**Background**

A supplier of inspection poles and controllers sells complete kits to machine builders and plant-service firms. They look for hot spots and leaks inside tanks, ducts and wall cavities through small ports. The supplier needs a sealed pan and tilt thermal camera head, 35 mm across, that screws onto its pole and is steered by watching the picture. It will buy 200 a year.

**Goals**

- Pass a 36 mm port, and find the in-line pose again by itself before being drawn out.
- Search all round without ever having to unwind; a full turn within 20 s.
- Look from straight ahead to at least 100 degrees aside, within 5 s.
- Give at least 320 x 240 pixels over a view at least 55 degrees wide.
- Hold its aim with the drives idle.
- Let the imager be changed without dismantling either drive.

**Constraints**

- In line, at most 135 mm long; at most 220 g, since it hangs on a 4 m pole.
- A 60 N push across the nose must do no damage. Where an axis can turn under it, it must give way unharmed.
- IP68 when coupled; surroundings up to 50 °C; no wire outside.
- The pole has a male M20 x 1 thread, enters the head by 7.5 mm and surrounds a socket for a keyed 12 mm insert with six pins: 12 V, ground, a video pair and an RS-485 pair. The head may draw 4 W.
- Works cost about €1,900 with the imager, and at most €5,000 for tooling.
- The maker is a small precision machining firm. It has no budget for moulds or casting dies, and one fitter assembles the heads by hand.

## Design

### What the port and the push ask for

Everything must lie inside a 35 mm circle when the head is in line. I carry the brief's 60 N push to 72 N, a margin of 1.2. In line the head is 121 mm long, with the nose 35.5 mm ahead of the tilt axis. Two cases follow:

- **In line, pushed along the tilt axis:** neither axis can yield, so bearings and screws take the push.
- **Turned aside, pushed round:** 72 N x 35.5 mm = 2.56 N m acts on the pan axis, far beyond any motor that fits. The drive must slip.

### Layout choices

| Choice | Taken | Alternative, and why it loses |
|---|---|---|
| Camera support | Pod between two arms, bushes 25 mm apart | One arm: its 13.8 mm trunnion also carries the 10.2 mm clutch hub, which leaves 3.6 mm for two bearings. 72 x 35.5 / 3.6 = 710 N or more on each, against 102 N |
| Tilt motor | Across the pod, behind the imager | In an arm: the motor is 8 mm across, the arm 5 mm thick |
| Wires across pan | Slip ring | Twisted cable: it needs end stops, so the operator must unwind |
| Overload | Friction clutch on each axis | Fixed gears: 2.56 N m / 4.23 puts 600 mN m on a gearhead rated at 40 |
| Position | Counted motor steps and magnetic marks | Encoders: more cost and wires, while the operator steers by the picture |
| Housings | Machined from bar and tube | Die casting: it breaks the tooling limit, and the seal lands would still need machining |

Tilt runs from 8 degrees behind straight ahead to 112 degrees aside. At 112 degrees the barrel points 22 degrees down, so the turret has a scoop that falls outward at 18 degrees and clears the barrel by about 0.9 mm. At the lug's stop, 1.6 degrees on, only about 0.1 mm is left, which play and tolerances can use up, so the scoop must be cut deeper before release.

### One drive kit for two axes

Both axes use the same stepper gearmotor, 8 x 18 mm, 500:1, 40 mN m at 15 rpm. The pod is 21.5 mm wide inside and the pinion's end takes 3.2 mm of that, so a longer motor does not fit. Both gear pairs have module 0.3 and 10.2 mm centres, and clamps, pads, plates and clutch nuts are common. That serves the cost aim.

| | Pan | Tilt |
|---|---|---|
| Teeth | 13:55 | 20:48 |
| At the gear, 0.9 mesh efficiency | 152 mN m | 86 mN m |
| Clutch slips at | 100 mN m | 55 mN m |
| Needed running / after storage (estimates) | 28 / 60 mN m | 15 / 25 mN m |
| Speed used | 21 degrees/s | 25 degrees/s |

Each gear is squeezed between two phenolic pads by a wave spring. For pan, 2 faces x 0.24 friction x 5.25 mm x 40 N = 101 mN m; the tilt spring's 22 N gives 55. The nut stops on a shoulder, so torque is trimmed by the shim and not by feel.

### The pan axis

A hollow stainless spindle runs in two sealed 9 x 17 x 5 bearings, 8.5 mm apart. The push acts 77.9 mm above the lower one, so the upper one takes 72 x 77.9 / 8.5 = 660 N against a static rating of 665 N. A wider pair would lengthen the head, but 14 mm is free for it if the push test marks the races.

The spindle, 9 mm outside and 5.5 mm inside, sees 5.0 N m / 61.6 mm³ = 81 MPa. Its flange is held in the turret by four M2 screws. The push gives 4.5 N m there. In the worse direction, with the pod against its tilt stop, the two far screws stand 13.8 mm from the tipping edge: 163 N each, against 0.15 N m / (0.2 x 2 mm) = 375 N of preload. In line, the push also pries at one arm: 72 x 33.9 / (2 x 10.2) = 120 N on each of its upper M1.6 screws, whose torque must still be set to preload them beyond that.

### The tilt axis

The drive arm is one piece with its hollow trunnion. A bronze bush in the pod runs on a stainless sleeve on that trunnion; on the far side a pivot on the pod runs in acetal. The bronze bush has 1.35 mm of plain bore: 102 N / (5.95 x 1.35) = 13 MPa.

The clutch hub is locked to the trunnion, and the motor's pinion walks round the fixed gear. Two opposed magnets in the idler arm give the tilt marks. A lug in a groove stops the pod 1.6 degrees beyond either end. A push that drives it there puts 72 x 35.5 / 7 = 365 N on the lug, or 365 / (3 x 1.4) = 87 MPa. The acetal bush beside it takes that and half the push, about 400 N, or 400 / (5.92 x 2.35) = 29 MPa.

### Water, window and heat

Still joints that can be opened have 1 mm O-rings squeezed 0.2 mm, the window's 0.25 mm. The two running joints have softer 1.5 mm rings squeezed 0.25 mm, each right beside a bearing that keeps it centred.

The window is a 20 x 1.5 mm germanium disc. Corner rays from the lens's 5 mm rim radius reach at most 7.6 mm radius where the 9 mm radius opening starts to flare. The bought imager core, 21 x 18 x 8 mm, gives 384 x 288 pixels over 65 x 50 degrees and seats on bare metal, which aims and cools it.

### Six wires, none outside

Six 32 AWG wires run from connector to base board, through the slip ring and up the spindle. The harness parts where the drive arm meets the turret, so screwing on the arm mates the plug. The lead then climbs a drilled way in the arm and passes through the trunnion, where it takes the tilt travel as twist.

### Materials and processes at 200 a year

Stainless housings would weigh nearly three times as much as aluminium on a 4 m pole, so steel is kept for wear and small sections.

| Pieces | Material | Process | What it asks of the shape |
|---|---|---|---|
| Base shell, cone cap, tail sleeve, connector nut, window ring, spacer, stopper | aluminium 6061-T6 | turned; keyway and spanner slots milled | round, with a run-out where a thread meets a shoulder |
| Pan carrier, turret, rear and front shells | 6061-T6 | turned, then milled | pan bores and window seat on the lathe; the pod's openings and tilt bosses on the mill |
| Arms, core carrier, frames, motor clamps | 6061-T6 | milled | open pockets, rounded inside corners |
| Spindle, clutch hub, seal sleeve | stainless 303 | turned; flats milled on the first two | running faces cut with their seats |
| Pinions / gears | 303 / brass C360 | turned, hobbed | teeth open at both ends |
| Clutch nuts | brass C360 | turned | plain spanner slots |
| Pressure plates, bearing retainer | stainless 304 | laser cut | flat, 0.61 mm |
| Friction pads | phenolic laminate | routed | pressed faces left as they are |
| Drive bush / idler bush / washers | phosphor bronze / acetal / PTFE | turned | short rings; the bushes have a flange |
| Two circuit boards | FR4 | components reflowed | flat outline |

Gearmotors, slip ring, bearings, imager, window, connectors, springs, seals and screws are bought.

### Building and servicing it

1. The tilt frame, motor and board are run on the bench, then set on two dowels in the rear shell. The tilt clutch lies in the frame's cradle until the trunnion passes through it; its set screw is tightened through the open mouth.
2. The imager on its carrier and the front shell close the pod.
3. The pan bearings go into the carrier, the spindle through them, and the clutch is stacked from below. Frame, shell, board, cone and connector follow.
4. The drive arm brings the pod to the turret, and the idler arm closes the yoke.

To change the imager, the fitter takes out four M2 screws and the front shell, then two M1.6 screws and the carrier, and unplugs it; two more M1.6 screws free the imager. Neither drive is touched.

### Check against the brief

| Target | Verdict |
|---|---|
| 36 mm port | Met: 35 mm |
| Finds the in-line pose | To be tested: each axis has a home mark, but 1 degree of tilt error moves the barrel's front edge 29.5 x 0.0175 = 0.5 mm, all the port's play on that side; the errors of mark, gears and bushes must be added up against it |
| Endless pan, turn in 20 s | Met: 17 s |
| 100 degrees aside in 5 s | Met: 112 degrees; 100 takes 4 s |
| Picture | Met: 384 x 288, 65 degrees |
| Holds aim idle | To be tested: gearhead and seal friction, no brake; the pod's weight moment is still to be set against them |
| Imager change | Met |
| 135 mm, 220 g | Met: 121 mm; 170 g budgeted, about 194 g as drawn |
| 60 N push | To be tested: 550 N on the upper pan bearing against 665, and over 300 N on the tilt stop's lug and the acetal bush beside it |
| IP68, 50 °C | To be tested: the buyer must first name depth and time, and the heat rise from 3.2 W be worked out against the imager's and motors' limits |
| No wire outside | Met |
| Coupling, 4 W | Met: M20 x 1, seated 7.5 mm in, six pins, 12 V, 3.2 W; try it on a real pole first |
| Cost and tooling | Not costed; bar stock, no moulds or dies, the shared drive kit and no encoders serve them. Price both against €1,900 and €5,000 before release |

Weak spots I accept:

- Beyond 72 N the pan races begin to mark.
- 0.1 mm of clutch wear takes 7 percent of its torque, and after a slip the count is wrong until the next mark.
- The window's thickness sets its seal's squeeze, so it is bought to ±0.05 mm.
- The gearmotor's exact type must be chosen and measured before the frames are cut.

design.py (build123d, millimetres) builds the pieces and their assembly, and ends with product, the parts list, where each made piece names the folder of its shop programs. Its other words: bodies: what moves as one, the first standing still; joins: how the copies of a body hold; joints: a tree, each at 0 in the pose drawn; couples: gears, screws, belts and cables; cables: drawn only; order: each copy with the way it comes from, and how far; show: about six seconds of the product at work; stands: false if it is held, hung or bolted down; mounted: what a wall, door or bench holds; yearly: how many are made in a year; spec: the ratings, loads, sizes and flows of such a product; drives: what moves each axis; tools: tool points with their payload. Part 1 of 3:

FILE: design.py
"""Sealed pan and tilt thermal inspection head, 35 mm.

Pieces of the base, turret and arms are drawn about the pan axis, at their height over the tail's end.
Pieces of the pod are drawn about the tilt axis (y), with z along the line of sight and x to the pod's top.
"""
import math

from build123d import *


# ---------------------------------------------------------------- outside
BODY_R = 17.5
SLEEVE_R, SLEEVE_TOP = 11.5, 15
CONE_FOOT, CONE_RIM = 16, 21
SHELL_FOOT, SHELL_TOP = 21.5, 48.1
TURRET_FOOT, TURRET_TOP = 48.4, 64.2
SCOOP_R, SCOOP_FALL, SCOOP_TOP = 16.5, 18, TURRET_TOP + 0.1
ARM_FOOT, ARM_TOP, ARM_FACE, ARM_HALF, ARM_ROUND = 51.6, 97.5, 12.5, 12.1, 4
ARM_SCREWS = [(x, z) for x in (-8.7, 8.7) for z in (54, 61.8)]
ARM_RECESS_D, ARM_SEAT = 3.1, 13.3
TILT_Z, TILT_POSE = 85.5, 73.5
POD_FLAT, NOSE, NOSE_ROUND, SEAM, BALL_R, BALL_BLEND = 12.2, 35.5, 6, 10.5, 20.5, 8
OPENING_R, OPENING_BEVEL = 9, 1
POD_SCREW_X, POD_SCREW_Z, POD_SINK_D = 6, 18, 3.8
SEAM_BREAK, LEAD_IN = 0.15, 0.3
TILT_FROM, TILT_TO = -8, 112  # 120 degrees of travel, as far forward as the scoop lets it lie

# ---------------------------------------------------------------- standard sizes
FINE = 0.5  # pitch of the ring threads
M16, M16_CORE, M16_CLEAR, M16_PITCH = 1.6, 1.25, 1.8, 0.35  # M1.6
M2, M2_CORE, M2_CLEAR, M2_PITCH = 2, 1.6, 2.2, 0.4
CORD, GROOVE_W, GLAND = 1, 1.3, 0.8  # O-rings at rest are squeezed 20 percent
# The two that run are thicker and softer: 50 Shore, in their housings, in PTFE grease on stainless steel, each next to a bearing.
# Of their 0.25 of squeeze, a thin cord takes 0.08, the gland's tolerance 0.02 and the bearing's play 0.02: 0.13 is left.
RUNNING_CORD, RUNNING_W, RUNNING_GLAND, SEAL_PLAY = 1.5, 1.85, 1.25, 0.2
SLIP, CUT_PLAY = 0.01, 0.2  # off a journal; round a cut edge
DOWEL_D, DOWEL_L, DOWEL_BONDED, DOWEL_FREE, DOWEL_DEEP = 2, 5, 2.02, 2.03, 2.3
MAGNET_D, MAGNET_H, MAGNET_SEAT_D, MAGNET_COVER = 3, 1.5, 3.1, 0.3  # potted under epoxy, against water
SHEET, SLOT_W, SLOT_DEEP = 0.61, 1.6, 0.6
WIRE_D, WIRE_WAY_D, WIRE_BEND = 0.4, 2.1, 1.7  # 32 AWG, of the thickness that JST SUR plugs take
LINER_WALL, LINER_PLAY, LINER_L = 0.13, 0.04, 5.5
BOARD_T, POST_R, POST_TAP, BOARD_HOLE_D = 0.8, 1.8, 2.8, 1.8
PLUG_PITCH, PLUG_H, PLUG_LOW, PLUG_REACH = 0.8, 2.6, 1.8, 2.2  # JST SUR
FEED_WAYS = 8  # the plug that feeds a board has two empty ways, so that it fits no other socket

# ---------------------------------------------------------------- drive of either axis, from the clutch's first plate on
MODULE, BACKLASH = 0.3, 0.03
GEARS = {"pan": (55, -0.4), "tilt": (48, 0)}  # teeth and profile shift
PINIONS = {"pan": (13, 0.4), "tilt": (20, 0)}
CENTRES = MODULE * (GEARS["pan"][0] + PINIONS["pan"][0]) / 2  # the same on both axes
# The gear slips between two pads on keyed plates: 2 x 0.24 x 5.25 mm gives 2.5 mNm for each newton of the spring.
# The nut seats on a shoulder and squeezes the spring by 1.4, so 0.1 of wear takes 7 percent of the torque.
# The slip is measured on the bench and trimmed by the shim under the spring, 7 percent for each 0.1.
CLUTCH_R, CLUTCH_L, PLATE_T, PAD_T, RING_BORE, GEAR_W, GEAR_BORE = 5.9, 6.6, 0.61, 0.3, 9.3, 1.8, 9.03
SEAT_D, SEAT_FLATS, KEY_PLAY = 9, 8.2, 0.04
WAVE_H, WAVE_FREE, WAVE_NEWTONS = 1.2, 2.6, {"pan": 40, "tilt": 22}
NUT_THREAD, NUT_H, NUT_NOSE, NUT_NOSE_D, SHIM_T = 8, 1.4, 1.2, 9.2, 0.3
GEAR_AT = PLATE_T + PAD_T
PLATE_AT = GEAR_AT + GEAR_W + PAD_T
WAVE_AT = PLATE_AT + PLATE_T
SHIM_AT = WAVE_AT + WAVE_H
NUT_AT = SHIM_AT + SHIM_T
SEAT_L = NUT_AT - NUT_NOSE
NUT_RELIEF_D, NUT_RELIEF_W = NUT_THREAD - 0.8, 1
MOTOR_AT, MOTOR_R, MOTOR_L, GEARHEAD_L, MOTOR_SHAFT_D, MOTOR_FLAT = 3, 4, 18, 9.6, 2, 0.75
MOTOR_EARS, MOTOR_EAR_T = (12, 4), 0.4  # the plate between gearhead and motor stops on the frame
TERMINAL_AT, TERMINAL_OUT = 15.8, 5.2  # four pins in a row on the can's side
PINION_W, PINION_GAP, PINION_PLAY = 2.2, 0.1, 0.03
CLAMP_W, CLAMP_HALF, CLAMP_SCREW, CLAMP_GAP, CLAMP_EAR, CLAMP_TOP = 4.6, 7.7, 6, 0.2, 2.4, 5
CLAMP_WAIST, CLAMP_BEVEL, SADDLE_BACK = 4.3, 2.1, 0.6
EARS_AT = MOTOR_AT + GEARHEAD_L
CLAMP_AT = EARS_AT - CLAMP_W / 2 - 0.1

# ---------------------------------------------------------------- tail
# M20 x 1. The pole's socket finds the keyway 2.6 inside the sleeve and the thread at 3.5; its plain mouth then slides over the coupling seal and seats on the nut.
COUPLING, COUPLING_PITCH, SLEEVE_PILOT_D, SLEEVE_PILOT = 20, 1, 20.2, 3.5
SLEEVE_LIP, SLEEVE_RELIEF = 13, (20.3, 11.15, 1.85)  # grooves: diameter, start, width
NECK_THREAD, NECK_END, NECK_BORE, NECK_COLLAR_R, KEYWAY_DEEP = 16, 9.7, 12.1, 10.5, 1
NECK_MOUTH_D, NECK_MOUTH, NECK_RAMP = 12.9, NECK_END + KEYWAY_DEEP + 0.2, 1  # the connector seal passes the keyway 0.2 clear, and is squeezed only on the ramp beyond it
INSERT_D, INSERT_FLANGE_D, INSERT_FLANGE, INSERT_TOP, INSERT_PINS_R = 12, 14.6, 8.5, 15, 2.5
INSERT_NOSE, INSERT_KEYWAY_END = 0.3, 5.3
INSERT_GROOVE, COUPLING_GROOVE = [(NECK_BORE - 2 * GLAND, z, GROOVE_W) for z in (12.2, 5.9)]
TAIL_NUT_R, TAIL_NUT_FOOT, TAIL_NUT_TOP = 9.2, 7.5, 12.9
TAIL_NUT_RELIEF = (NECK_THREAD + 0.2, INSERT_FLANGE, 1.3)

# ---------------------------------------------------------------- base
SHELL_THREAD, SHELL_LAND_D, SPIGOT_D, SKIRT_BORE_D = 32, 32.6, 32.5, 29.6
CONE_LAND, CONE_TOP, CONE_FLOOR, CONE_FLOOR_R, CONE_WALL = 24, 27, 17.8, 12.2, 19.9
DECK_FLANGE_D, DECK_FLANGE, DECK_LAND, DECK_FOOT = 33.3, 47.4, 44.9, 40.6
CONE_GROOVES = [(SHELL_LAND_D - 2 * GLAND, SHELL_FOOT + 0.6, GROOVE_W), (SHELL_THREAD - 0.8, CONE_LAND, 0.8)]
DECK_GROOVES = [(SHELL_LAND_D - 2 * GLAND, DECK_LAND + 0.6, GROOVE_W), (SHELL_THREAD - 0.8, DECK_LAND - 0.8, 0.8)]
SHELL_RELIEF = (SHELL_THREAD + 1, CONE_TOP + 0.3, DECK_FOOT - CONE_TOP - 0.6)
# Two sealed bearings 689-2RS, 8.5 apart and preloaded by the clutch's spring: 72 N across the nose brings the upper one to its static rating of 665 N.
# The lower one closes the bore, so that no grease reaches the clutch.
PAN_OD, PAN_W, PAN_SPACER, PAN_INNER_D, PAN_OUTER_D, PAN_SEAT_D = 17, 5, 3.3, 11.5, 15.3, 16.99
PAN_SHIM_D, PAN_SHIM_BORE, PAN_SHIM_T = 16.9, 15, 0.2  # picked to suit the bearings' widths, so that the outer rings fill the bore from shoulder to retainer
PAN_SHOULDER = DECK_FOOT + 2 * PAN_W + PAN_SPACER + PAN_SHIM_T
BOSS_R, PAN_LAND_D, PAN_RELIEF, PAN_LIP, SEAL_RAMP = 9.5, 10.5, 0.15, 0.35, 0.5
PAN_SEAL_GROOVE = (PAN_LAND_D + 2 * RUNNING_GLAND, PAN_SHOULDER + PAN_RELIEF + PAN_LIP, RUNNING_W)
BOSS_TOP = PAN_SEAL_GROOVE[1] + RUNNING_W + PAN_LIP
HOME, HOME_POCKET_D, HOME_ROOF, HOME_LEGS = (-8.6, 8.6), 5.2, 47.1, 7.5
SPANNER_HOLES, SPANNER_D, SPANNER_DEEP = [(-3, y) for y in (-12.3, 12.3)], 3, 5  # a pin spanner holds the carrier through the shell's open end
DECK_POCKETS, DECK_POCKET_ORBIT, DECK_POCKET_W = [(-35, 35), (208, 232)], 12.4, 4.4  # they lighten the carrier; from and to in degrees
RETAINER_FOOT, RETAINER_R, RETAINER_EAR, RETAINER_SCREW, RETAINER_NOTCH_R = DECK_FOOT - SHEET, 9.8, 2.2, (-10.6, 0), 4
LEG_SCREWS = [(2.5, y) for y in (-10.3, 10.3)]
LEG_DOWELS = [(5.9, y) for y in (-10.1, 10.1)]
DECK_TAP, LEG_OUT, LEG_CORNER, LEG_SEAT = 3, 12.4, 2.2, 31
FRAME_HALF, FRAME_FOOT, PAN_CLAMP_Z = 8.4, DECK_FOOT - EARS_AT, DECK_FOOT - CLAMP_AT
SLIP_RING_SEAT, SLIP_RING_FLANGE_R, SLIP_RING_FLANGE_T, SLIP_RING_L, ROTOR_D = 32.8, 5, 0.6, 10, 3
SLIP_RING_TOP = SLIP_RING_SEAT + SLIP_RING_FLANGE_T
SLIP_RING_FOOT = SLIP_RING_TOP - SLIP_RING_L
FRAME_GAPS = [(8.2, 37.3), (6.4, SLIP_RING_SEAT)]  # half width and floor: for the gear, for the clutch
GEAR_ROOM_R = 8.8
BASE_BOARD_R, BASE_BOARD_TOP, BASE_BOARD_EYE_R, BASE_BOARD_NOTCH_R = 14.3, 24.6, 4.3, 5.6
BASE_BOARD_FOOT = BASE_BOARD_TOP - BOARD_T
BASE_POSTS = [(CENTRES / 2, y) for y in (-6.5, 6.5)]
TAIL_PLUG, RING_PLUG, PAN_PLUG, TAIL_LOOP, HOME_LOOP = (-8.5, -0.8), (-1, -9), (0, 9.5), 6.5, 7

# ---------------------------------------------------------------- turret and arms
# The spindle's flange sits in a pilot under the turret's roof, on an O-ring and four M2 screws at 0.15 N m.
FLANGE_D, FLANGE_T, FLANGE_FOOT, FLANGE_GROOVE_R = 19.2, 1.5, BOSS_TOP + 0.2, 3.5
FLANGE_SCREWS, FLANGE_RECESS_D, FLANGE_RECESS, FLANGE_TAP = [(x, y) for x in (-4.5, 4.5) for y in (-5.9, 5.9)], 3.2, 0.6, 3.7
TURRET_ROOM_R, TURRET_ROOF, TURRET_WELL = 9.8, FLANGE_FOOT + FLANGE_T, 62
SPINDLE_END, SPINDLE_SEAT, SPINDLE_FLATS_END, SPINDLE_BORE, ROTOR_BORE, SPINDLE_FLOOR = DECK_FOOT - CLUTCH_L, DECK_FOOT - SEAT_L, DECK_FOOT + 0.3, 5.5, 3.5, 38
DRIVER_SLOT_L, DRIVER_SLOT_DEEP = 5.8, 1.4  # takes the slip ring's bar 1 deep
# The harness parts in the turret's port. Oblong pockets clock both halves, and their floors back them: the plug is bonded in the arm, the socket floats in the turret.
# As the arm comes to its seat, the plug's body enters the port 1.8 before it, the nose meets the socket at 1.5, and the dowel its hole at 1.4. Screwed home, the pair can part by 0.1.
PORT_Z, CONNECTOR, PORT_PLAY, PLUG_SEAT_PLAY = 60.4, (5.6, 2), 0.2, 0.04
ARM_PLUG_L, ARM_PLUG_SUNK, ARM_PLUG_NOSE, ARM_NOSE_L, ARM_SOCKET_L = 3, 1.2, (4.4, 1), 1.5, 3.5
ARM_PLUG_FACE = ARM_FACE + ARM_PLUG_SUNK - ARM_PLUG_L
ARM_SOCKET_FACE = ARM_PLUG_FACE - 0.1
PORT_FLOOR = ARM_SOCKET_FACE - ARM_SOCKET_L
PORT_GROOVE, PORT_GROOVE_Z = (8.2, 5), 59.7  # the oblong that the port's O-ring lies round
ARM_DOWEL, ARM_DOWEL_DEEP, ARM_TAP = (7.4, 57.9), 1.5, 3.8
# The drive arm is one piece with its trunnion. Its wire way is drilled from the foot, and closed there by a stopper that the turret's ledge traps.
# The way narrows where it passes behind the recess for the pod's seal boss.
PASSAGE_D, PASSAGE_Y, PASSAGE_STEP, NARROW_D, PASSAGE_TOP, PASSAGE_FLOOR, STOPPER_PLAY, STOPPER_L = 2.7, 15.4, 78, 1.8, TILT_Z - 0.3, 16.4, 0.03, 4
ARM_LINER_FOOT, ARM_LINER_L = PORT_Z + 1.5, 22.5
RECESS_D, RECESS_FLOOR = 12, 13.9
TRUNNION_D, TRUNNION_TIGHT, TRUNNION_STEP, TRUNNION_END = 4.8, 0.02, 9.9, 0.1
JOURNAL_D, JOURNAL_FLAT, JOURNAL_FLAT_L = 4.5, 2.1, 3.4  # the clutch hub's seat, with a flat for its set screw
TILT_LAND_D, TILT_LAND_END = 5.95, 9.8
THRUST_D, THRUST_T = 11.6, 0.2  # it also closes the tilt seal's gland
BUSH_D, BUSH_TIGHT, BUSH_BORE, BUSH_L, BUSH_FLANGE_R = 8, 0.08, 6.1, 3, 5  # pressing closes the bore to 6.02
PIVOT_D, PIVOT_END = 5.92, 15.2
LUG_W, LUG_ORBIT, LUG_HALF, LUG_END, STOP_W, STOP_FLOOR = 3, 7, 10, 13.9, 3.4, 14.1  # half in degrees
LIMIT_ORBIT, LIMIT_HALF = 8, 14  # two magnets, opposite poles out, so many degrees either side of mid-travel
TILT_MID, TILT_HALF = (TILT_FROM + TILT_TO) / 2, (TILT_TO - TILT_FROM) / 2

# ---------------------------------------------------------------- pod
MOUTH_R, MOUTH_FLAT, MOUTH_CORNER, MOUTH_PLAY = 16.3, 11, 4.5, 0.05
NOSE_STEP, NOSE_STEP_AT, NOSE_RAMP = 0.4, 19.6, 1.1  # the nose seal passes the screw holes 0.2 clear, and is squeezed only beyond them
CARRIER_BACK, CARRIER_FRONT, CARRIER_SEALS = 7.8, 23.4, [(8.4, 0), (21.3, NOSE_STEP)]  # start and inset
CARRIER_SCREWS = [(x, 0) for x in (-13, 13)]
CARRIER_WEB, CARRIER_POCKET, CARRIER_STEP, CARRIER_RIM, CARRIER_TAP, POD_TAP = 17.4, (29.4, 10), 20, 2, 3.4, 3.4
# The imager is as large as the pod screws behind the flats and the tilt gear leave room for.
CORE_SIZE, CORE_CORNER, CORE_BACK, CORE_FRONT, CORE_TAP, LENS_R, LENS_FRONT = (21, 18), 2, 8.2, 16.2, 3.6, 6.5, 31.2
CORE_SCREWS = [(x, 0) for x in (-8.6, 8.6)]
SEAL_WALL, BAY_R, BAY_HALF, BAY_FLOOR, BAY_CORNER, RIB_W, LEDGE_W = -10.5, 15.8, 11.5, -6.2, 2.5, 3.6, 7
MOTOR_BAY_R, MOTOR_BAY_HALF, MOTOR_BAY_FLOOR, CLAMP_BAY_R, CLAMP_BAY_FLOOR = 12.8, 8, -14.6, 7.5, -17.6
SEAL_BOSS_D, SEAL_BOSS_END = 11.4, RECESS_FLOOR - THRUST_T - 0.1
TILT_GLAND_D, TILT_GLAND_FLOOR = TILT_LAND_D + 2 * RUNNING_GLAND, RUNNING_W + THRUST_T - RECESS_FLOOR
DRIVE_BUSH_D, DRIVE_BUSH_TIGHT, DRIVE_BUSH_BORE, DRIVE_BUSH_FLANGE_T, DRIVE_BUSH_END = 7.5, 0.02, 6, 0.4, SEAL_WALL + 0.1
DRIVE_BUSH_SEAT = TILT_GLAND_FLOOR + DRIVE_BUSH_FLANGE_T
# The hub stops on the sleeve's end. Its set screw takes 0.06 N m and holds 0.2 N m on the trunnion's flat, without play.
TILT_HUB, HUB_NECK_D, HUB_NECK_L, HUB_MOUTH_D, SET_SCREW_L = SEAL_WALL + 0.2, 7.3, 3.6, 6.2, 2
HUB_L, SET_SCREW_AT, HUB_MOUTH = CLUTCH_L + HUB_NECK_L, CLUTCH_L + HUB_NECK_L / 2, -TILT_LAND_END - TILT_HUB
TILT_EARS, TILT_CLAMP_Y = TILT_HUB + EARS_AT, TILT_HUB + CLAMP_AT
BLOCK_NEAR, BLOCK_FAR, CRADLE_W = -2.7, 3.4, 9  # the hub lies in the frame's cradle until the trunnion picks it up
BLOCK_MID = (BLOCK_NEAR + BLOCK_FAR) / 2
BLOCK_HALF, BLOCK_SEAT, BLOCK_TAP, BLOCK_EAR_STEP = BAY_HALF - 0.15, 2.8, 3.6, -7.8
BLOCK_SCREWS, BLOCK_DOWELS = [[(x, BLOCK_MID + y) for x in (-9.6, 9.6)] for y in (-1.5, 1.5)]
CLAMP_TAP = 3.6
POD_BOARD_Y, POD_BOARD_HALF, POD_BOARD_BACK, POD_BOARD_FRONT = 8.2, 10.5, -5.8, 7.2
POD_POSTS = [(x, 0) for x in (-7.9, 7.9)]
HARNESS_PLUG, CORE_PLUG, TILT_PLUG = (5, 3.9), (-5.8, 3.9), (5.8, -3.7)  # x and z
FRONT_ROOM, WINDOW_LIP, WINDOW_D, WINDOW_T, WINDOW_WASHER_T = 28.5, 34.2, 20, 1.5, 0.35
WINDOW_GLAND = 0.75  # window and washer are part of this gland, so its O-ring is squeezed 25 percent and the window is bought to a close thickness
WINDOW_BACK = WINDOW_LIP - WINDOW_GLAND - WINDOW_T
WINDOW_STOP = WINDOW_BACK - WINDOW_WASHER_T
WINDOW_THREAD, WINDOW_PITCH, WINDOW_RING_H, WINDOW_RING_BORE = 21, 0.35, 3, 17.5
WINDOW_RELIEF = (WINDOW_THREAD + 0.2, WINDOW_STOP - 1.3, 1.3)

# ---------------------------------------------------------------- turned outlines: (radius, z) or (radius, z, chamfer), z rising
SLEEVE_OUT = [(SLEEVE_R, 0, 0.3), (SLEEVE_R, SLEEVE_TOP, SEAM_BREAK)]
SLEEVE_IN = [(SLEEVE_PILOT_D / 2, 0, 0.2), (SLEEVE_PILOT_D / 2, SLEEVE_PILOT - 0.6), (COUPLING / 2, SLEEVE_PILOT), (COUPLING / 2, SLEEVE_LIP),
             (NECK_THREAD / 2 + 0.1, SLEEVE_LIP, 0.2), (NECK_THREAD / 2 + 0.1, SLEEVE_TOP, LEAD_IN)]
TAIL_NUT_OUT = [(TAIL_NUT_R, TAIL_NUT_FOOT, 0.3), (TAIL_NUT_R, TAIL_NUT_TOP, 0.3)]
TAIL_NUT_IN = [(INSERT_D / 2 + 0.1, TAIL_NUT_FOOT, 0.2), (INSERT_D / 2 + 0.1, INSERT_FLANGE, 0.2), (NECK_THREAD / 2, INSERT_FLANGE), (NECK_THREAD / 2, TAIL_NUT_TOP, 0.1)]
CONE_OUT = [(NECK_THREAD / 2, NECK_END, 0.4), (NECK_THREAD / 2, SLEEVE_TOP + 0.1), (NECK_COLLAR_R, SLEEVE_TOP + 0.1), (NECK_COLLAR_R, CONE_FOOT), (SLEEVE_R, CONE_FOOT),
            (BODY_R, CONE_RIM), (BODY_R, SHELL_FOOT, SEAM_BREAK), (SPIGOT_D / 2, SHELL_FOOT), (SPIGOT_D / 2, CONE_LAND - 0.25), (SHELL_THREAD / 2, CONE_LAND), (SHELL_THREAD / 2, CONE_TOP, 0.4)]
CONE_IN = [(NECK_MOUTH_D / 2, NECK_END, 0.1), (NECK_MOUTH_D / 2, NECK_MOUTH), (NECK_BORE / 2, NECK_MOUTH + NECK_RAMP), (NECK_BORE / 2, CONE_FLOOR, 0.3),
           (CONE_FLOOR_R, CONE_FLOOR), (SKIRT_BORE_D / 2, CONE_WALL), (SKIRT_BORE_D / 2, CONE_TOP, 0.2)]
SHELL_OUT = [(BODY_R, SHELL_FOOT, SEAM_BREAK), (BODY_R, SHELL_TOP, SEAM_BREAK)]
SHELL_IN = [(SHELL_LAND_D / 2, SHELL_FOOT, LEAD_IN), (SHELL_LAND_D / 2, CONE_LAND + 0.2), (SHELL_THREAD / 2, CONE_LAND + 0.5), (SHELL_THREAD / 2, DECK_LAND - 0.5),
            (SHELL_LAND_D / 2, DECK_LAND - 0.2), (SHELL_LAND_D / 2, DECK_FLANGE, 0.15), (DECK_FLANGE_D / 2 + 0.05, DECK_FLANGE), (DECK_FLANGE_D / 2 + 0.05, SHELL_TOP, 0.1)]
DECK_OUT = [(SHELL_THREAD / 2, DECK_FOOT, 0.4), (SHELL_THREAD / 2, DECK_LAND), (SPIGOT_D / 2, DECK_LAND + 0.25), (SPIGOT_D / 2, DECK_FLANGE), (DECK_FLANGE_D / 2, DECK_FLANGE, 0.1),
            (DECK_FLANGE_D / 2, SHELL_TOP, 0.1), (BOSS_R, SHELL_TOP), (BOSS_R, BOSS_TOP, 0.4)]
DECK_IN = [(PAN_SEAT_D / 2, DECK_FOOT, LEAD_IN), (PAN_SEAT_D / 2, PAN_SHOULDER), (PAN_OUTER_D / 2, PAN_SHOULDER), (PAN_OUTER_D / 2, PAN_SHOULDER + PAN_RELIEF),
           ((PAN_LAND_D + SEAL_PLAY) / 2, PAN_SHOULDER + PAN_RELIEF), ((PAN_LAND_D + SEAL_PLAY) / 2, BOSS_TOP, 0.1)]
SPINDLE_OUT = [(NUT_THREAD / 2, SPINDLE_END, 0.35), (NUT_THREAD / 2, SPINDLE_SEAT), ((SEAT_D - SLIP) / 2, SPINDLE_SEAT, 0.1), ((SEAT_D - SLIP) / 2, PAN_SHOULDER),
               (PAN_LAND_D / 2 - 0.25, PAN_SHOULDER), (PAN_LAND_D / 2, PAN_SHOULDER + SEAL_RAMP), (PAN_LAND_D / 2, FLANGE_FOOT),
               (FLANGE_D / 2 - SLIP, FLANGE_FOOT, 0.1), (FLANGE_D / 2 - SLIP, TURRET_ROOF, LEAD_IN)]
SPINDLE_IN = [(ROTOR_BORE / 2, SPINDLE_END, 0.2), (ROTOR_BORE / 2, SPINDLE_FLOOR - 0.6), (SPINDLE_BORE / 2, SPINDLE_FLOOR), (SPINDLE_BORE / 2, TURRET_ROOF, 0.2)]
SPINDLE_RELIEF = (NUT_RELIEF_D, SPINDLE_SEAT - NUT_RELIEF_W, NUT_RELIEF_W)
TURRET_OUT = [(BODY_R, TURRET_FOOT, SEAM_BREAK), (BODY_R, TURRET_TOP)]
TURRET_PILOT = [(TURRET_ROOM_R, TURRET_FOOT, 0.4), (TURRET_ROOM_R, FLANGE_FOOT - 0.2), (FLANGE_D / 2, FLANGE_FOOT + 0.1), (FLANGE_D / 2, TURRET_ROOF)]
TURRET_IN = [*TURRET_PILOT, (SPINDLE_BORE / 2, TURRET_ROOF, 0.2), (SPINDLE_BORE / 2, TURRET_WELL), (0, TURRET_WELL), (0, TURRET_TOP)]
HUB_OUT = [(CLUTCH_R, 0, 0.1), (CLUTCH_R, PLATE_T, 0.1), ((SEAT_D - SLIP) / 2, PLATE_T), ((SEAT_D - SLIP) / 2, SEAT_L, 0.1), (NUT_THREAD / 2, SEAT_L), (NUT_THREAD / 2, CLUTCH_L),
           (HUB_NECK_D / 2, CLUTCH_L + 0.35), (HUB_NECK_D / 2, HUB_L, 0.2)]
HUB_IN = [(HUB_MOUTH_D / 2, 0), (HUB_MOUTH_D / 2, HUB_MOUTH), (JOURNAL_D / 2, HUB_MOUTH, 0.15), (JOURNAL_D / 2, HUB_L, 0.1)]
HUB_RELIEF = (NUT_RELIEF_D, SEAT_L, NUT_RELIEF_W)
NUT_OUT = [(NUT_NOSE_D / 2, -NUT_NOSE, 0.1), (NUT_NOSE_D / 2, 0), (CLUTCH_R, 0, 0.1), (CLUTCH_R, NUT_H, 0.15)]
NUT_IN = [(NUT_THREAD / 2, -NUT_NOSE, 0.05), (NUT_THREAD / 2, NUT_H, 0.1)]
LAND_OUT = [(TILT_LAND_D / 2, -RECESS_FLOOR), (TILT_LAND_D / 2, -TILT_LAND_END - SEAL_RAMP), (TILT_LAND_D / 2 - LEAD_IN, -TILT_LAND_END)]
LAND_IN = [(TRUNNION_D / 2, -RECESS_FLOOR, 0.2), (TRUNNION_D / 2, -TILT_LAND_END)]
DRIVE_BUSH_OUT = [(TILT_GLAND_D / 2 - 0.05, TILT_GLAND_FLOOR), (TILT_GLAND_D / 2 - 0.05, DRIVE_BUSH_SEAT), ((DRIVE_BUSH_D + DRIVE_BUSH_TIGHT) / 2, DRIVE_BUSH_SEAT),
                  ((DRIVE_BUSH_D + DRIVE_BUSH_TIGHT) / 2, DRIVE_BUSH_END, 0.15)]
DRIVE_BUSH_IN = [(DRIVE_BUSH_BORE / 2, TILT_GLAND_FLOOR, 0.1), (DRIVE_BUSH_BORE / 2, DRIVE_BUSH_END)]
STOPPER_OUT = [((PASSAGE_D - STOPPER_PLAY) / 2, 0), ((PASSAGE_D - STOPPER_PLAY) / 2, STOPPER_L, LEAD_IN)]
BUSH_OUT = [(BUSH_FLANGE_R, POD_FLAT + 0.05), (BUSH_FLANGE_R, ARM_FACE), ((BUSH_D + BUSH_TIGHT) / 2, ARM_FACE), ((BUSH_D + BUSH_TIGHT) / 2, ARM_FACE + BUSH_L, LEAD_IN)]
BUSH_IN = [(BUSH_BORE / 2, POD_FLAT + 0.05, LEAD_IN), (BUSH_BORE / 2, ARM_FACE + BUSH_L)]
FRONT_IN = [(WINDOW_THREAD / 2, SEAM), (WINDOW_THREAD / 2, WINDOW_STOP), (WINDOW_D / 2 + 0.1, WINDOW_STOP, 0.05), (WINDOW_D / 2 + 0.1, WINDOW_LIP), (OPENING_R, WINDOW_LIP), (OPENING_R, NOSE, OPENING_BEVEL)]


def plain_ring(outside, bore, height, edge=0.1, mouth=0.15):
    """Outer and inner outline of a ring with broken edges."""
    return [(outside / 2, 0, edge), (outside / 2, height, edge)], [(bore / 2, 0, mouth), (bore / 2, height, mouth)]


OUTER_SPACER = plain_ring(PAN_OD - 0.05, PAN_OUTER_D, PAN_SPACER, mouth=0.1)
WINDOW_RING = plain_ring(WINDOW_THREAD, WINDOW_RING_BORE, WINDOW_RING_H, 0.2, 0.2)
GEAR_BLANKS = {axis: plain_ring(MODULE * (teeth + 2 + 2 * shift), GEAR_BORE, GEAR_W, 0, 0.2) for axis, (teeth, shift) in GEARS.items()}
PINION_BLANKS = {axis: plain_ring(MODULE * (teeth + 2 + 2 * shift), 2 * MOTOR_FLAT, PINION_W, 0, 0.4) for axis, (teeth, shift) in PINIONS.items()}

UP = (Align.CENTER, Align.CENTER, Align.MIN)
DOWN = (Align.CENTER, Align.CENTER, Align.MAX)


# ================================================================ sketches and features that pieces share
def chamfered(points):
    """The corners of a closed outline, with those that name a chamfer cut off."""
    corners = []
    for before, corner, after in zip([points[-1], *points], points, [*points[1:], points[0]]):
        if len(corner) == 2 or not corner[2]:
            corners.append(corner[:2])
            continue
        for other in (before, after):
            share = corner[2] / math.dist(corner[:2], other[:2])
            corners.append(tuple(a + (b - a) * share for a, b in zip(corner[:2], other[:2])))
    return corners


def half_section(outer, inner):
    with BuildSketch(Plane.XZ) as section:
        Polygon(*chamfered([*outer, *inner[::-1]]), align=None)
    return section.sketch


def groove_section(grooves, inside=False):
    """Grooves (diameter, start, width) in a shaft, or in a bore."""
    with BuildSketch(Plane.XZ) as section:
        for d, start, width in grooves:
            with Locations((d / 2, start)):
                Rectangle(1.5, width, align=(Align.MAX if inside else Align.MIN, Align.MIN))
    return section.sketch


def side_plane(y, facing):
    """The plane at y, looking to +y or -y. Its x is the piece's; its y is -facing * z."""
    return Plane(origin=(0, y, 0), x_dir=(1, 0, 0), z_dir=(0, facing, 0))


def on_side(y, facing, spots):
    """Places (x, z) on such a plane."""
    return [side_plane(y, facing) * Pos(x, -facing * z) for x, z in spots]


def on_level(z, facing, spots):
    """Places (x, y) on a level face that looks up or down."""
    return [Pos(x, y, z) * Rot(0 if facing > 0 else 180, 0, 0) for x, y in spots]


def blind_holes(places, d, depth):
    with Locations(*places):
        Cylinder(d / 2, depth, align=DOWN, mode=Mode.SUBTRACT)


def drilled_holes(places, d, depth):
    """Holes that end in the drill's point, where they run into each other."""
    blind_holes(places, d, depth)
    with Locations(*[place * Pos(0, 0, -depth) for place in places]):
        Cone(0, d / 2, 0.3 * d, align=DOWN, mode=Mode.SUBTRACT)


def tapped_holes(places, depth, d=M16, core=M16_CORE, pitch=M16_PITCH):
    blind_holes(places, d, depth)
    blind_holes(places, core, depth + 1.6 * pitch)


def lead_ins(places, d, size=LEAD_IN):
    with Locations(*places):
        Cone(d / 2 - size, d / 2 + size, 2 * size, align=DOWN, mode=Mode.SUBTRACT)


def spanner_slots(z, facing, outside):
    with Locations(*on_level(z, facing, [(0, 0)])):
        Box(outside + 1, SLOT_W, SLOT_DEEP, align=DOWN, mode=Mode.SUBTRACT)


def hexagon(across):
    with BuildSketch() as outline:
        RegularPolygon(across / 2, 6, major_radius=False)
    return outline.sketch


def keyed_seat(play=0.0):
    """The clutch's seat with its two flats, for a pressure plate."""
    with BuildSketch() as outline:
        Circle((SEAT_D + play) / 2)
        Rectangle(2 * SEAT_D, SEAT_FLATS + play, mode=Mode.INTERSECT)
    return outline.sketch


def seat_flats(z_from, z_to):
    with Locations(*[(0, side * (SEAT_FLATS / 2 + 1), z_from) for side in (-1, 1)]):
        Box(SEAT_D, 2, z_to - z_from, align=UP, mode=Mode.SUBTRACT)


def dowel_holes(places, d, depth):
    blind_holes(places, d, depth)
    lead_ins(places, d, 0.2)


def gear_outline(teeth, shift):
    """Involute teeth of 20 degrees, one centred on +x."""
    pitch = MODULE * teeth / 2
    base, tip, root = pitch * math.cos(math.radians(20)), pitch + (1 + shift) * MODULE, pitch - (1.25 - shift) * MODULE
    roll = lambda r: math.tan(math.acos(min(base / r, 1))) - math.acos(min(base / r, 1))
    thickness = MODULE * (math.pi / 2 + 2 * shift * math.tan(math.radians(20))) - BACKLASH
    half = lambda r: thickness / (2 * pitch) + roll(pitch) - roll(r)
    start = max(base, root)
    with BuildSketch() as outline:
        with BuildLine():
            for tooth in range(teeth):
                at = lambda r, side, k=tooth: (r * math.cos(math.tau * k / teeth + side * half(r)), r * math.sin(math.tau * k / teeth + side * half(r)))
                for side in (-1, 1):
                    ThreePointArc(at(start, side), at(tip - MODULE, side), at(tip, side))
                    if start > root:
                        Line(at(root, side), at(start, side))
                RadiusArc(at(tip, -1), at(tip, 1), -tip)
                RadiusArc(at(root, 1), at(root, -1, tooth + 1), -root)
        make_face()
    return outline.sketch


def mouth(inset=0.0):
    """The opening of both pod shells, or an outline so much inside it."""
    with BuildSketch() as outline:
        Circle(MOUTH_R - inset)
        Rectangle(2 * BODY_R, 2 * (MOUTH_FLAT - inset), mode=Mode.INTERSECT)
        fillet(outline.vertices().filter_by(lambda v: abs(v.Y) > 1), MOUTH_CORNER - inset)
    return outline.sketch


def mouth_lead_in(z, facing):
    loft([Pos(0, 0, z) * mouth(-LEAD_IN), Pos(0, 0, z - facing * LEAD_IN) * mouth()], ruled=True, mode=Mode.SUBTRACT)


def flat_seams():
    """The seam between the pod's shells runs on across both flats."""
    with Locations(*[Pos(0, side * POD_FLAT, SEAM) * Rot(45, 0, 0) for side in (-1, 1)]):
        Box(2 * BODY_R, SEAM_BREAK * math.sqrt(2), SEAM_BREAK * math.sqrt(2), mode=Mode.SUBTRACT)


def oblong(size, play=0.0):
    with BuildSketch() as outline:
        SlotOverall(size[0] + play, size[1] + play)
    return outline.sketch


def connector_pocket(place, play, depth):
    extrude(place * oblong(CONNECTOR, play), -depth, mode=Mode.SUBTRACT)
    loft([place * oblong(CONNECTOR, play + 0.4), place * Pos(0, 0, -0.2) * oblong(CONNECTOR, play)], ruled=True, mode=Mode.SUBTRACT)


def bay(radius, half, rib_y, rib_w):
    """A level of the rear shell's hollow: round, between the side walls, with two ribs that stand half from the middle."""
    with BuildSketch() as outline:
        Circle(radius)
        with Locations((0, (SEAL_WALL + MOUTH_FLAT) / 2)):
            Rectangle(2 * BODY_R, MOUTH_FLAT - SEAL_WALL, mode=Mode.INTERSECT)
        with Locations(*[(side * (half + 4), rib_y) for side in (-1, 1)]):
            RectangleRounded(8, rib_w, 1, mode=Mode.SUBTRACT)
        offset(amount=-BAY_CORNER)
        offset(amount=BAY_CORNER)  # rounds the inside corners
    return outline.sketch


def rear_levels():
    """Outline and floor of each level, from the mouth in."""
    return [(mouth(), CARRIER_BACK), (bay(BAY_R, BAY_HALF, 0, RIB_W), BAY_FLOOR), (bay(MOTOR_BAY_R, MOTOR_BAY_HALF, BLOCK_MID, LEDGE_W), MOTOR_BAY_FLOOR)]


def polar(radius, angle):
    """x and z of a place on an arm, so many degrees about the tilt axis from straight ahead."""
    return -radius * math.sin(math.radians(angle)), TILT_Z + radius * math.cos(math.radians(angle))


LIMIT_MAGNETS = [polar(LIMIT_ORBIT, TILT_MID + side * LIMIT_HALF) for side in (-1, 1)]
STOP_ARC = [polar(LUG_ORBIT, 180 + TILT_MID + side * (TILT_HALF + LUG_HALF)) for side in (-1, 0, 1)]
LUG_ARC = [(x, z - TILT_Z) for x, z in (polar(LUG_ORBIT, 180 + side * LUG_HALF) for side in (-1, 0, 1))]


def stop_lug():
    with BuildSketch(Plane.XZ) as outline:
        SlotArc(Edge.make_three_point_arc(*LUG_ARC), LUG_W)
    return outline.sketch


def stop_groove():
    with BuildSketch(Plane.XZ) as outline:
        SlotArc(Edge.make_three_point_arc(*STOP_ARC), STOP_W)
    return outline.sketch


# ================================================================ tail and base
def make_tail_sleeve():
    with BuildPart() as sleeve:
        revolve(half_section(SLEEVE_OUT, SLEEVE_IN), Axis.Z)
        revolve(groove_section([SLEEVE_RELIEF], inside=True), Axis.Z, mode=Mode.SUBTRACT)
    return sleeve.part


def make_connector_nut():
    with BuildPart() as nut:
        revolve(half_section(TAIL_NUT_OUT, TAIL_NUT_IN), Axis.Z)
        revolve(groove_section([TAIL_NUT_RELIEF], inside=True), Axis.Z, mode=Mode.SUBTRACT)
        spanner_slots(TAIL_NUT_FOOT, -1, 2 * TAIL_NUT_R)
    return nut.part


def make_cone_cap():
    with BuildPart() as cap:
        revolve(half_section(CONE_OUT, CONE_IN), Axis.Z)
        revolve(groove_section(CONE_GROOVES), Axis.Z, mode=Mode.SUBTRACT)
        with Locations((NECK_THREAD / 2, 0, NECK_END)):  # keyway for the insert
            Box(NECK_THREAD / 2, SLOT_W, KEYWAY_DEEP, align=UP, mode=Mode.SUBTRACT)
    return cap.part


def make_base_shell():
    with BuildPart() as shell:
        revolve(half_section(SHELL_OUT, SHELL_IN), Axis.Z)
        revolve(groove_section([SHELL_RELIEF], inside=True), Axis.Z, mode=Mode.SUBTRACT)
    return shell.part


def deck_pocket(start, end):
    with BuildSketch() as outline:
        SlotArc(Edge.make_circle(DECK_POCKET_ORBIT, start_angle=start, end_angle=end), DECK_POCKET_W)
    return outline.sketch


def make_pan_carrier():
    with BuildPart() as carrier:
        revolve(half_section(DECK_OUT, DECK_IN), Axis.Z)
        revolve(groove_section(DECK_GROOVES), Axis.Z, mode=Mode.SUBTRACT)
        revolve(groove_section([PAN_SEAL_GROOVE], inside=True), Axis.Z, mode=Mode.SUBTRACT)
        tapped_holes(on_level(DECK_FOOT, -1, [*LEG_SCREWS, RETAINER_SCREW]), DECK_TAP)
        dowel_holes(on_level(DECK_FOOT, -1, LEG_DOWELS), DOWEL_BONDED, DOWEL_DEEP + 0.1)
        dowel_holes(on_level(DECK_FOOT, -1, SPANNER_HOLES), SPANNER_D, SPANNER_DEEP)
        blind_holes(on_level(DECK_FOOT, -1, [HOME]), HOME_POCKET_D, HOME_ROOF - DECK_FOOT)
        for ends in DECK_POCKETS:
            extrude(Pos(0, 0, DECK_FOOT) * deck_pocket(*ends), HOME_ROOF - DECK_FOOT, dir=(0, 0, 1), mode=Mode.SUBTRACT)
    return carrier.part


def make_bearing_retainer():
    with BuildPart() as plate:
        with BuildSketch():
            Circle(RETAINER_R)
            with Locations((RETAINER_SCREW[0] / 2, 0)):
                SlotCenterToCenter(-RETAINER_SCREW[0], 2 * RETAINER_EAR)
            with Locations((LEG_SCREWS[0][0] - RETAINER_EAR, 0)):
                RectangleRounded(8, 2 * LEG_OUT, 2, align=(Align.MIN, Align.CENTER))
            Circle(PAN_OUTER_D / 2, mode=Mode.SUBTRACT)
            with Locations((CENTRES, 0)):  # open for the pinion
                Rectangle(CENTRES, 2 * RETAINER_NOTCH_R, mode=Mode.SUBTRACT)
            with Locations(*LEG_SCREWS, RETAINER_SCREW):
                Circle(M16 / 2 + CUT_PLAY, mode=Mode.SUBTRACT)
            with Locations(*LEG_DOWELS):
                Circle(DOWEL_D / 2 + CUT_PLAY, mode=Mode.SUBTRACT)
        extrude(amount=SHEET)
    return plate.part


def pan_frame_outline():
    with BuildSketch() as outline:
        with Locations((CENTRES / 2, 0)):
            Rectangle(CENTRES - 2 * SADDLE_BACK, 2 * LEG_OUT)
        chamfer(outline.vertices().group_by(Axis.X)[-1], LEG_CORNER)
        with Locations((0, 0), (CENTRES, 0)):  # saddles for slip ring and motor
            Circle(MOTOR_R, mode=Mode.SUBTRACT)
    return outline.sketch


def make_pan_frame():
    with BuildPart() as frame:
        extrude(Pos(0, 0, FRAME_FOOT) * pan_frame_outline(), RETAINER_FOOT - FRAME_FOOT)
        for half, floor in FRAME_GAPS:
            with Locations((CENTRES / 2, 0, floor)):
                Box(CENTRES, 2 * half, 10, align=UP, mode=Mode.SUBTRACT)
        blind_holes(on_level(RETAINER_FOOT, 1, [(0, 0)]), 2 * GEAR_ROOM_R, RETAINER_FOOT - FRAME_GAPS[0][1])
        with Locations(*[(CENTRES / 2, side * (FRAME_HALF + 5), LEG_SEAT) for side in (-1, 1)]):
            Box(CENTRES, 10, 10, align=DOWN, mode=Mode.SUBTRACT)
        with Locations(*on_level(BASE_BOARD_TOP, 1, BASE_POSTS)):
            Cylinder(POST_R, FRAME_FOOT - BASE_BOARD_TOP, align=UP)
        tapped_holes(on_level(BASE_BOARD_TOP, -1, BASE_POSTS), POST_TAP)
        blind_holes(on_level(RETAINER_FOOT, 1, LEG_SCREWS), M16_CLEAR, RETAINER_FOOT - LEG_SEAT)
        dowel_holes(on_level(RETAINER_FOOT, 1, LEG_DOWELS), DOWEL_FREE, DOWEL_DEEP)
        blind_holes([Pos(CENTRES, y, PAN_CLAMP_Z) * Rot(0, 90, 0) for y in (-CLAMP_SCREW, CLAMP_SCREW)], M16, CENTRES)
    return frame.part


def make_base_board():
    with BuildPart() as board:
        with BuildSketch() as outline:
            Circle(BASE_BOARD_R)
            with Locations((CENTRES + 4, 0)):
                SlotCenterToCenter(8, 2 * BASE_BOARD_NOTCH_R, mode=Mode.SUBTRACT)
            with Locations((CENTRES / 2, 0)):  # passes the slip ring and its plug
                SlotCenterToCenter(CENTRES, 2 * BASE_BOARD_EYE_R, mode=Mode.SUBTRACT)
            with Locations(*BASE_POSTS):
                Circle(BOARD_HOLE_D / 2, mode=Mode.SUBTRACT)
        extrude(amount=BOARD_T)
    return board.part


def turned_ring(outlines):
    with BuildPart() as ring:
        revolve(half_section(*outlines), Axis.Z)
    return ring.part


def flat_ring(outside, bore, thickness):
    with BuildPart() as ring:
        with BuildSketch():
            Circle(outside / 2)
            Circle(bore / 2, mode=Mode.SUBTRACT)
        extrude(amount=thickness)
    return ring.part


def make_outer_spacer():
    return turned_ring(OUTER_SPACER)


# ================================================================ drive pieces of both axes
def make_clutch_hub():
    """It carries the tilt clutch on the trunnion."""
    with BuildPart() as hub:
        revolve(half_section(HUB_OUT, HUB_IN), Axis.Z)
        revolve(groove_section([HUB_RELIEF]), Axis.Z, mode=Mode.SUBTRACT)
        seat_flats(PLATE_AT - PAD_T, SEAT_L)
        blind_holes([Pos(-HUB_NECK_D / 2, 0, SET_SCREW_AT) * Rot(0, -90, 0)], M2, HUB_NECK_D / 2)
    return hub.part


def make_pressure_plate():
    with BuildPart() as plate:
        with BuildSketch():
            Circle(CLUTCH_R)
            add(keyed_seat(KEY_PLAY), mode=Mode.SUBTRACT)
        extrude(amount=PLATE_T)
    return plate.part


def make_friction_pad():
    return flat_ring(2 * CLUTCH_R, RING_BORE, PAD_T)


def make_clutch_nut():
    """Its nose centres spring and shim, and lets the plate give no more than 0.3."""
    with BuildPart() as nut:
        revolve(half_section(NUT_OUT, NUT_IN), Axis.Z)
        spanner_slots(NUT_H, 1, 2 * CLUTCH_R)
    return nut.part


def spur_gear(blank, teeth, shift, width):
    with BuildPart() as gear:
        extrude(gear_outline(teeth, shift), width)
        bore = 2 * blank[1][0][0]
        Hole(bore / 2)
        lead_ins(on_level(0, -1, [(0, 0)]) + on_level(width, 1, [(0, 0)]), bore, blank[1][0][2])
    return gear.part


def make_output_gear():
    return spur_gear(GEAR_BLANKS["tilt"], *GEARS["tilt"], GEAR_W)


def make_pan_gear():
    return spur_gear(GEAR_BLANKS["pan"], *GEARS["pan"], GEAR_W)


def flatted(play=0.0):
    """The section of the gearmotor's shaft, with its flat."""
    with BuildSketch() as outline:
        Circle((MOTOR_SHAFT_D + play) / 2)
        with Locations((MOTOR_FLAT + play / 2, 0)):
            Rectangle(1, MOTOR_SHAFT_D, align=(Align.MIN, Align.CENTER), mode=Mode.SUBTRACT)
    return outline.sketch


def motor_pinion(axis):
    with BuildPart() as pinion:
        add(spur_gear(PINION_BLANKS[axis], *PINIONS[axis], PINION_W))
        extrude(flatted(PINION_PLAY), PINION_W, mode=Mode.SUBTRACT)
    return pinion.part


def make_pinion():
    return motor_pinion("tilt")


def make_pan_pinion():
    return motor_pinion("pan")


def make_motor_clamp():
    with BuildPart() as clamp:
        with BuildSketch(Plane.XZ) as end:
            with Locations((0, CLAMP_GAP)):
                Rectangle(2 * CLAMP_WAIST, CLAMP_TOP - CLAMP_GAP, align=(Align.CENTER, Align.MIN))
                chamfer(end.vertices().group_by(Axis.Y)[-1], CLAMP_BEVEL)
                Rectangle(2 * CLAMP_HALF, CLAMP_EAR - CLAMP_GAP, align=(Align.CENTER, Align.MIN))
            Circle(MOTOR_R, mode=Mode.SUBTRACT)
        extrude(amount=CLAMP_W / 2, both=True)
        with Locations((-CLAMP_SCREW, 0), (CLAMP_SCREW, 0)):
            Hole(M16_CLEAR / 2)
    return clamp.part

# ================================================================ turret and arms
def make_pan_spindle():
    with BuildPart() as spindle:
        revolve(half_section(SPINDLE_OUT, SPINDLE_IN), Axis.Z)
        revolve(groove_section([SPINDLE_RELIEF]), Axis.Z, mode=Mode.SUBTRACT)
        seat_flats(SPINDLE_SEAT, SPINDLE_FLATS_END)
        with BuildSketch(Plane.XY.offset(SPINDLE_END)):  # drives the slip ring's rotor
            SlotOverall(DRIVER_SLOT_L, SLOT_W)
        extrude(amount=DRIVER_SLOT_DEEP, mode=Mode.SUBTRACT)
        with BuildSketch(Plane.XY.offset(TURRET_ROOF)):  # groove of the flange's O-ring
            Circle(FLANGE_GROOVE_R + GROOVE_W)
            Circle(FLANGE_GROOVE_R, mode=Mode.SUBTRACT)
        extrude(amount=-GLAND, mode=Mode.SUBTRACT)
        screws = on_level(FLANGE_FOOT, -1, FLANGE_SCREWS)
        blind_holes(screws, M2_CLEAR, FLANGE_T)
        blind_holes(screws, FLANGE_RECESS_D, FLANGE_RECESS)
    return spindle.part


def make_turret():
    with BuildPart() as turret:
        revolve(half_section(TURRET_OUT, TURRET_IN), Axis.Z)
        for side in (-1, 1):
            with Locations((0, side * (ARM_FACE + 5), ARM_FOOT)):  # seat of the arm
                Box(2 * BODY_R, 10, 20, align=UP, mode=Mode.SUBTRACT)
            with Locations(Pos(0, 0, SCOOP_TOP) * Rot(0, side * (90 + SCOOP_FALL), 0) * Pos(-side * SCOOP_R, 0, 0)):
                Cylinder(SCOOP_R, 22, align=UP, mode=Mode.SUBTRACT)
            tapped_holes(on_side(side * ARM_FACE, side, ARM_SCREWS), ARM_TAP)
            dowel = on_side(side * ARM_FACE, side, [(-side * ARM_DOWEL[0], ARM_DOWEL[1])])
            blind_holes(dowel, DOWEL_BONDED, DOWEL_L - ARM_DOWEL_DEEP + 0.2)
            lead_ins(dowel, DOWEL_BONDED, 0.2)
        port, seal = on_side(-ARM_FACE, -1, [(0, PORT_Z), (0, PORT_GROOVE_Z)])
        connector_pocket(port, PORT_PLAY, ARM_FACE - PORT_FLOOR)
        blind_holes([port], WIRE_WAY_D, ARM_FACE)
        extrude(seal * (oblong(PORT_GROOVE, 2 * GROOVE_W) - oblong(PORT_GROOVE)), -GLAND, mode=Mode.SUBTRACT)
        tapped_holes(on_level(TURRET_ROOF, -1, FLANGE_SCREWS), FLANGE_TAP, M2, M2_CORE, M2_PITCH)
        blind_holes(on_level(TURRET_FOOT, -1, [HOME]), MAGNET_SEAT_D, MAGNET_H + MAGNET_COVER)
    return turret.part


def arm_body(side):
    """A segment of the 35 mm body with a round top edge, its screw recesses and its dowel hole."""
    with BuildPart() as arm:
        with Locations((0, 0, ARM_FOOT)):
            Cylinder(BODY_R, ARM_TOP - ARM_FOOT, align=UP)
        fillet(arm.edges().sort_by(Axis.Z)[-1], ARM_ROUND)
        chamfer(arm.edges().sort_by(Axis.Z)[0], SEAM_BREAK)
        with Locations((0, side * (ARM_FACE + 5), 0)):
            Box(2 * ARM_HALF, 10, 2 * ARM_TOP + 2, mode=Mode.INTERSECT)
        with Locations(*on_side(side * BODY_R, side, ARM_SCREWS)):
            CounterBoreHole(M16_CLEAR / 2, ARM_RECESS_D / 2, BODY_R - ARM_SEAT)
        dowel = on_side(side * ARM_FACE, -side, [(-side * ARM_DOWEL[0], ARM_DOWEL[1])])
        blind_holes(dowel, DOWEL_D + 0.05, ARM_DOWEL_DEEP)
        lead_ins(dowel, DOWEL_D + 0.05, 0.2)
    return arm.part


def make_drive_arm():
    with BuildPart() as arm:
        add(arm_body(-1))
        face, root, step, end = [on_side(-y, 1, [(0, TILT_Z)])[0] for y in (ARM_FACE, RECESS_FLOOR, TRUNNION_STEP, TRUNNION_END)]
        blind_holes([face], RECESS_D, RECESS_FLOOR - ARM_FACE)
        with Locations(root):  # the trunnion: a seat for the seal sleeve, and a journal for the clutch hub
            Cylinder((TRUNNION_D + TRUNNION_TIGHT) / 2, RECESS_FLOOR - TRUNNION_STEP, align=UP)
        with Locations(step):
            Cylinder((JOURNAL_D - SLIP) / 2, TRUNNION_STEP - TRUNNION_END, align=UP)
        chamfer(arm.edges().group_by(Axis.Y)[-1], LEAD_IN)
        with Locations(end * Pos(-JOURNAL_FLAT - 1, 0)):
            Box(2, JOURNAL_D, JOURNAL_FLAT_L, align=DOWN, mode=Mode.SUBTRACT)
        dowel_holes([end], WIRE_WAY_D, PASSAGE_FLOOR - TRUNNION_END)
        foot = on_level(ARM_FOOT, -1, [(0, -PASSAGE_Y)])
        drilled_holes(foot, PASSAGE_D, PASSAGE_STEP - ARM_FOOT)
        drilled_holes(foot, NARROW_D, PASSAGE_TOP - ARM_FOOT)
        port = on_side(-ARM_FACE, 1, [(0, PORT_Z)])
        connector_pocket(*port, PLUG_SEAT_PLAY, ARM_PLUG_SUNK)
        drilled_holes(port, NARROW_D, PASSAGE_Y - ARM_FACE)
    return arm.part


def make_idler_arm():
    with BuildPart() as arm:
        add(arm_body(1))  # mirrors the drive arm
        seat = on_side(ARM_FACE, -1, [(0, TILT_Z)])
        blind_holes(seat, BUSH_D, BUSH_L + 0.1)
        lead_ins(seat, BUSH_D, 0.2)
        blind_holes(on_side(ARM_FACE, -1, LIMIT_MAGNETS), MAGNET_SEAT_D, MAGNET_H + MAGNET_COVER)
        extrude(stop_groove(), STOP_FLOOR, dir=(0, 1, 0), mode=Mode.SUBTRACT)
    return arm.part


def make_stopper():
    return turned_ring((STOPPER_OUT, [(0, 0), (0, STOPPER_L)]))


def make_seal_sleeve():
    return turned_ring((LAND_OUT, LAND_IN))


def make_thrust_washer():
    return flat_ring(THRUST_D, TILT_LAND_D + CUT_PLAY, THRUST_T)


def make_idler_bush():
    return turned_ring((BUSH_OUT, BUSH_IN))


def make_drive_bush():
    """Its flange is the inner wall of the tilt seal's gland."""
    return turned_ring((DRIVE_BUSH_OUT, DRIVE_BUSH_IN))


# ================================================================ pod
def rear_section():
    with BuildSketch(Plane.XZ) as section:
        Circle(BALL_R)
        with Locations((0, SEAM)):
            Rectangle(BODY_R, SEAM + BALL_R + 1, align=(Align.MIN, Align.MAX), mode=Mode.INTERSECT)
        fillet(section.vertices().sort_by(Axis.Y)[1], BALL_BLEND)
        chamfer(section.vertices().group_by(Axis.Y)[-1].sort_by(Axis.X)[-1], SEAM_BREAK)
    return section.sketch


def make_rear_shell():
    with BuildPart() as shell:
        revolve(rear_section(), Axis.Z)
        Box(2 * BALL_R, 2 * POD_FLAT, 3 * BALL_R, mode=Mode.INTERSECT)
        flat_seams()
        with Locations(side_plane(-POD_FLAT, -1)):  # boss for the tilt seal
            Cylinder(SEAL_BOSS_D / 2, SEAL_BOSS_END - POD_FLAT, align=UP)
        chamfer(shell.edges().group_by(Axis.Y)[0], LEAD_IN)
        with Locations(side_plane(POD_FLAT, 1)):  # pivot for the idler arm
            Cylinder(PIVOT_D / 2, PIVOT_END - POD_FLAT, align=UP)
        chamfer(shell.edges().group_by(Axis.Y)[-1], LEAD_IN)
        extrude(stop_lug(), LUG_END, dir=(0, 1, 0))  # backs up the tilt limits
        top = SEAM
        for outline, floor in rear_levels():
            extrude(Pos(0, 0, floor) * outline, top - floor, mode=Mode.SUBTRACT)
            top = floor
        mouth_lead_in(SEAM, 1)
        blind_holes(on_level(MOTOR_BAY_FLOOR, 1, [(0, 0)]), 2 * CLAMP_BAY_R, MOTOR_BAY_FLOOR - CLAMP_BAY_FLOOR)
        seal = on_side(-SEAL_BOSS_END, -1, [(0, 0)])
        blind_holes(seal, DRIVE_BUSH_D, SEAL_BOSS_END)
        blind_holes(seal, TILT_GLAND_D, SEAL_BOSS_END + DRIVE_BUSH_SEAT)
        lead_ins(seal, TILT_GLAND_D)
        tapped_holes(on_level(CARRIER_BACK, 1, CARRIER_SCREWS), CARRIER_TAP)
        tapped_holes(on_level(BAY_FLOOR, 1, BLOCK_SCREWS), BLOCK_TAP)
        blind_holes(on_level(BAY_FLOOR, 1, BLOCK_DOWELS), DOWEL_BONDED, DOWEL_L - DOWEL_DEEP + 0.2)
    return shell.part


def tilt_frame_outline():
    with BuildSketch(Plane.XZ) as outline:
        with Locations((0, BLOCK_SEAT)):
            Rectangle(2 * BLOCK_HALF, BLOCK_SEAT + CENTRES - SADDLE_BACK, align=(Align.CENTER, Align.MAX))
        with Locations((0, BLOCK_SEAT)):  # cradle for the hub
            SlotCenterToCenter(2 * BLOCK_SEAT, CRADLE_W, rotation=90, mode=Mode.SUBTRACT)
        chamfer(outline.vertices().group_by(Axis.Y)[-1].sort_by(Axis.X)[1:3], 0.8)
        with Locations((0, -CENTRES)):
            Circle(MOTOR_R, mode=Mode.SUBTRACT)
    return outline.sketch


def make_tilt_frame():
    with BuildPart() as frame:
        extrude(Pos(0, BLOCK_NEAR, 0) * tilt_frame_outline(), BLOCK_FAR - BLOCK_NEAR, dir=(0, 1, 0))
        with Locations(*[(side * (CLAMP_HALF + 5), 0, BAY_FLOOR) for side in (-1, 1)]):  # shoulders that seat in the rear shell
            Box(10, 20, 10, align=DOWN, mode=Mode.SUBTRACT)
        with Locations((0, TILT_EARS + 5, BLOCK_EAR_STEP)):  # step that the motor's ears stop on
            Box(2 * BLOCK_HALF, 10, 10, align=DOWN, mode=Mode.SUBTRACT)
        with Locations(*on_side(BLOCK_FAR, 1, POD_POSTS)):
            Cylinder(POST_R, POD_BOARD_Y - BLOCK_FAR, align=UP)
        tapped_holes(on_side(POD_BOARD_Y, 1, POD_POSTS), POST_TAP)
        blind_holes(on_level(BLOCK_SEAT, 1, BLOCK_SCREWS), M16_CLEAR, BLOCK_SEAT - BAY_FLOOR)
        blind_holes(on_level(BAY_FLOOR, -1, BLOCK_DOWELS), DOWEL_FREE, DOWEL_DEEP + 0.2)
        tapped_holes(on_level(SADDLE_BACK - CENTRES, -1, [(x, TILT_CLAMP_Y) for x in (-CLAMP_SCREW, CLAMP_SCREW)]), CLAMP_TAP)
    return frame.part
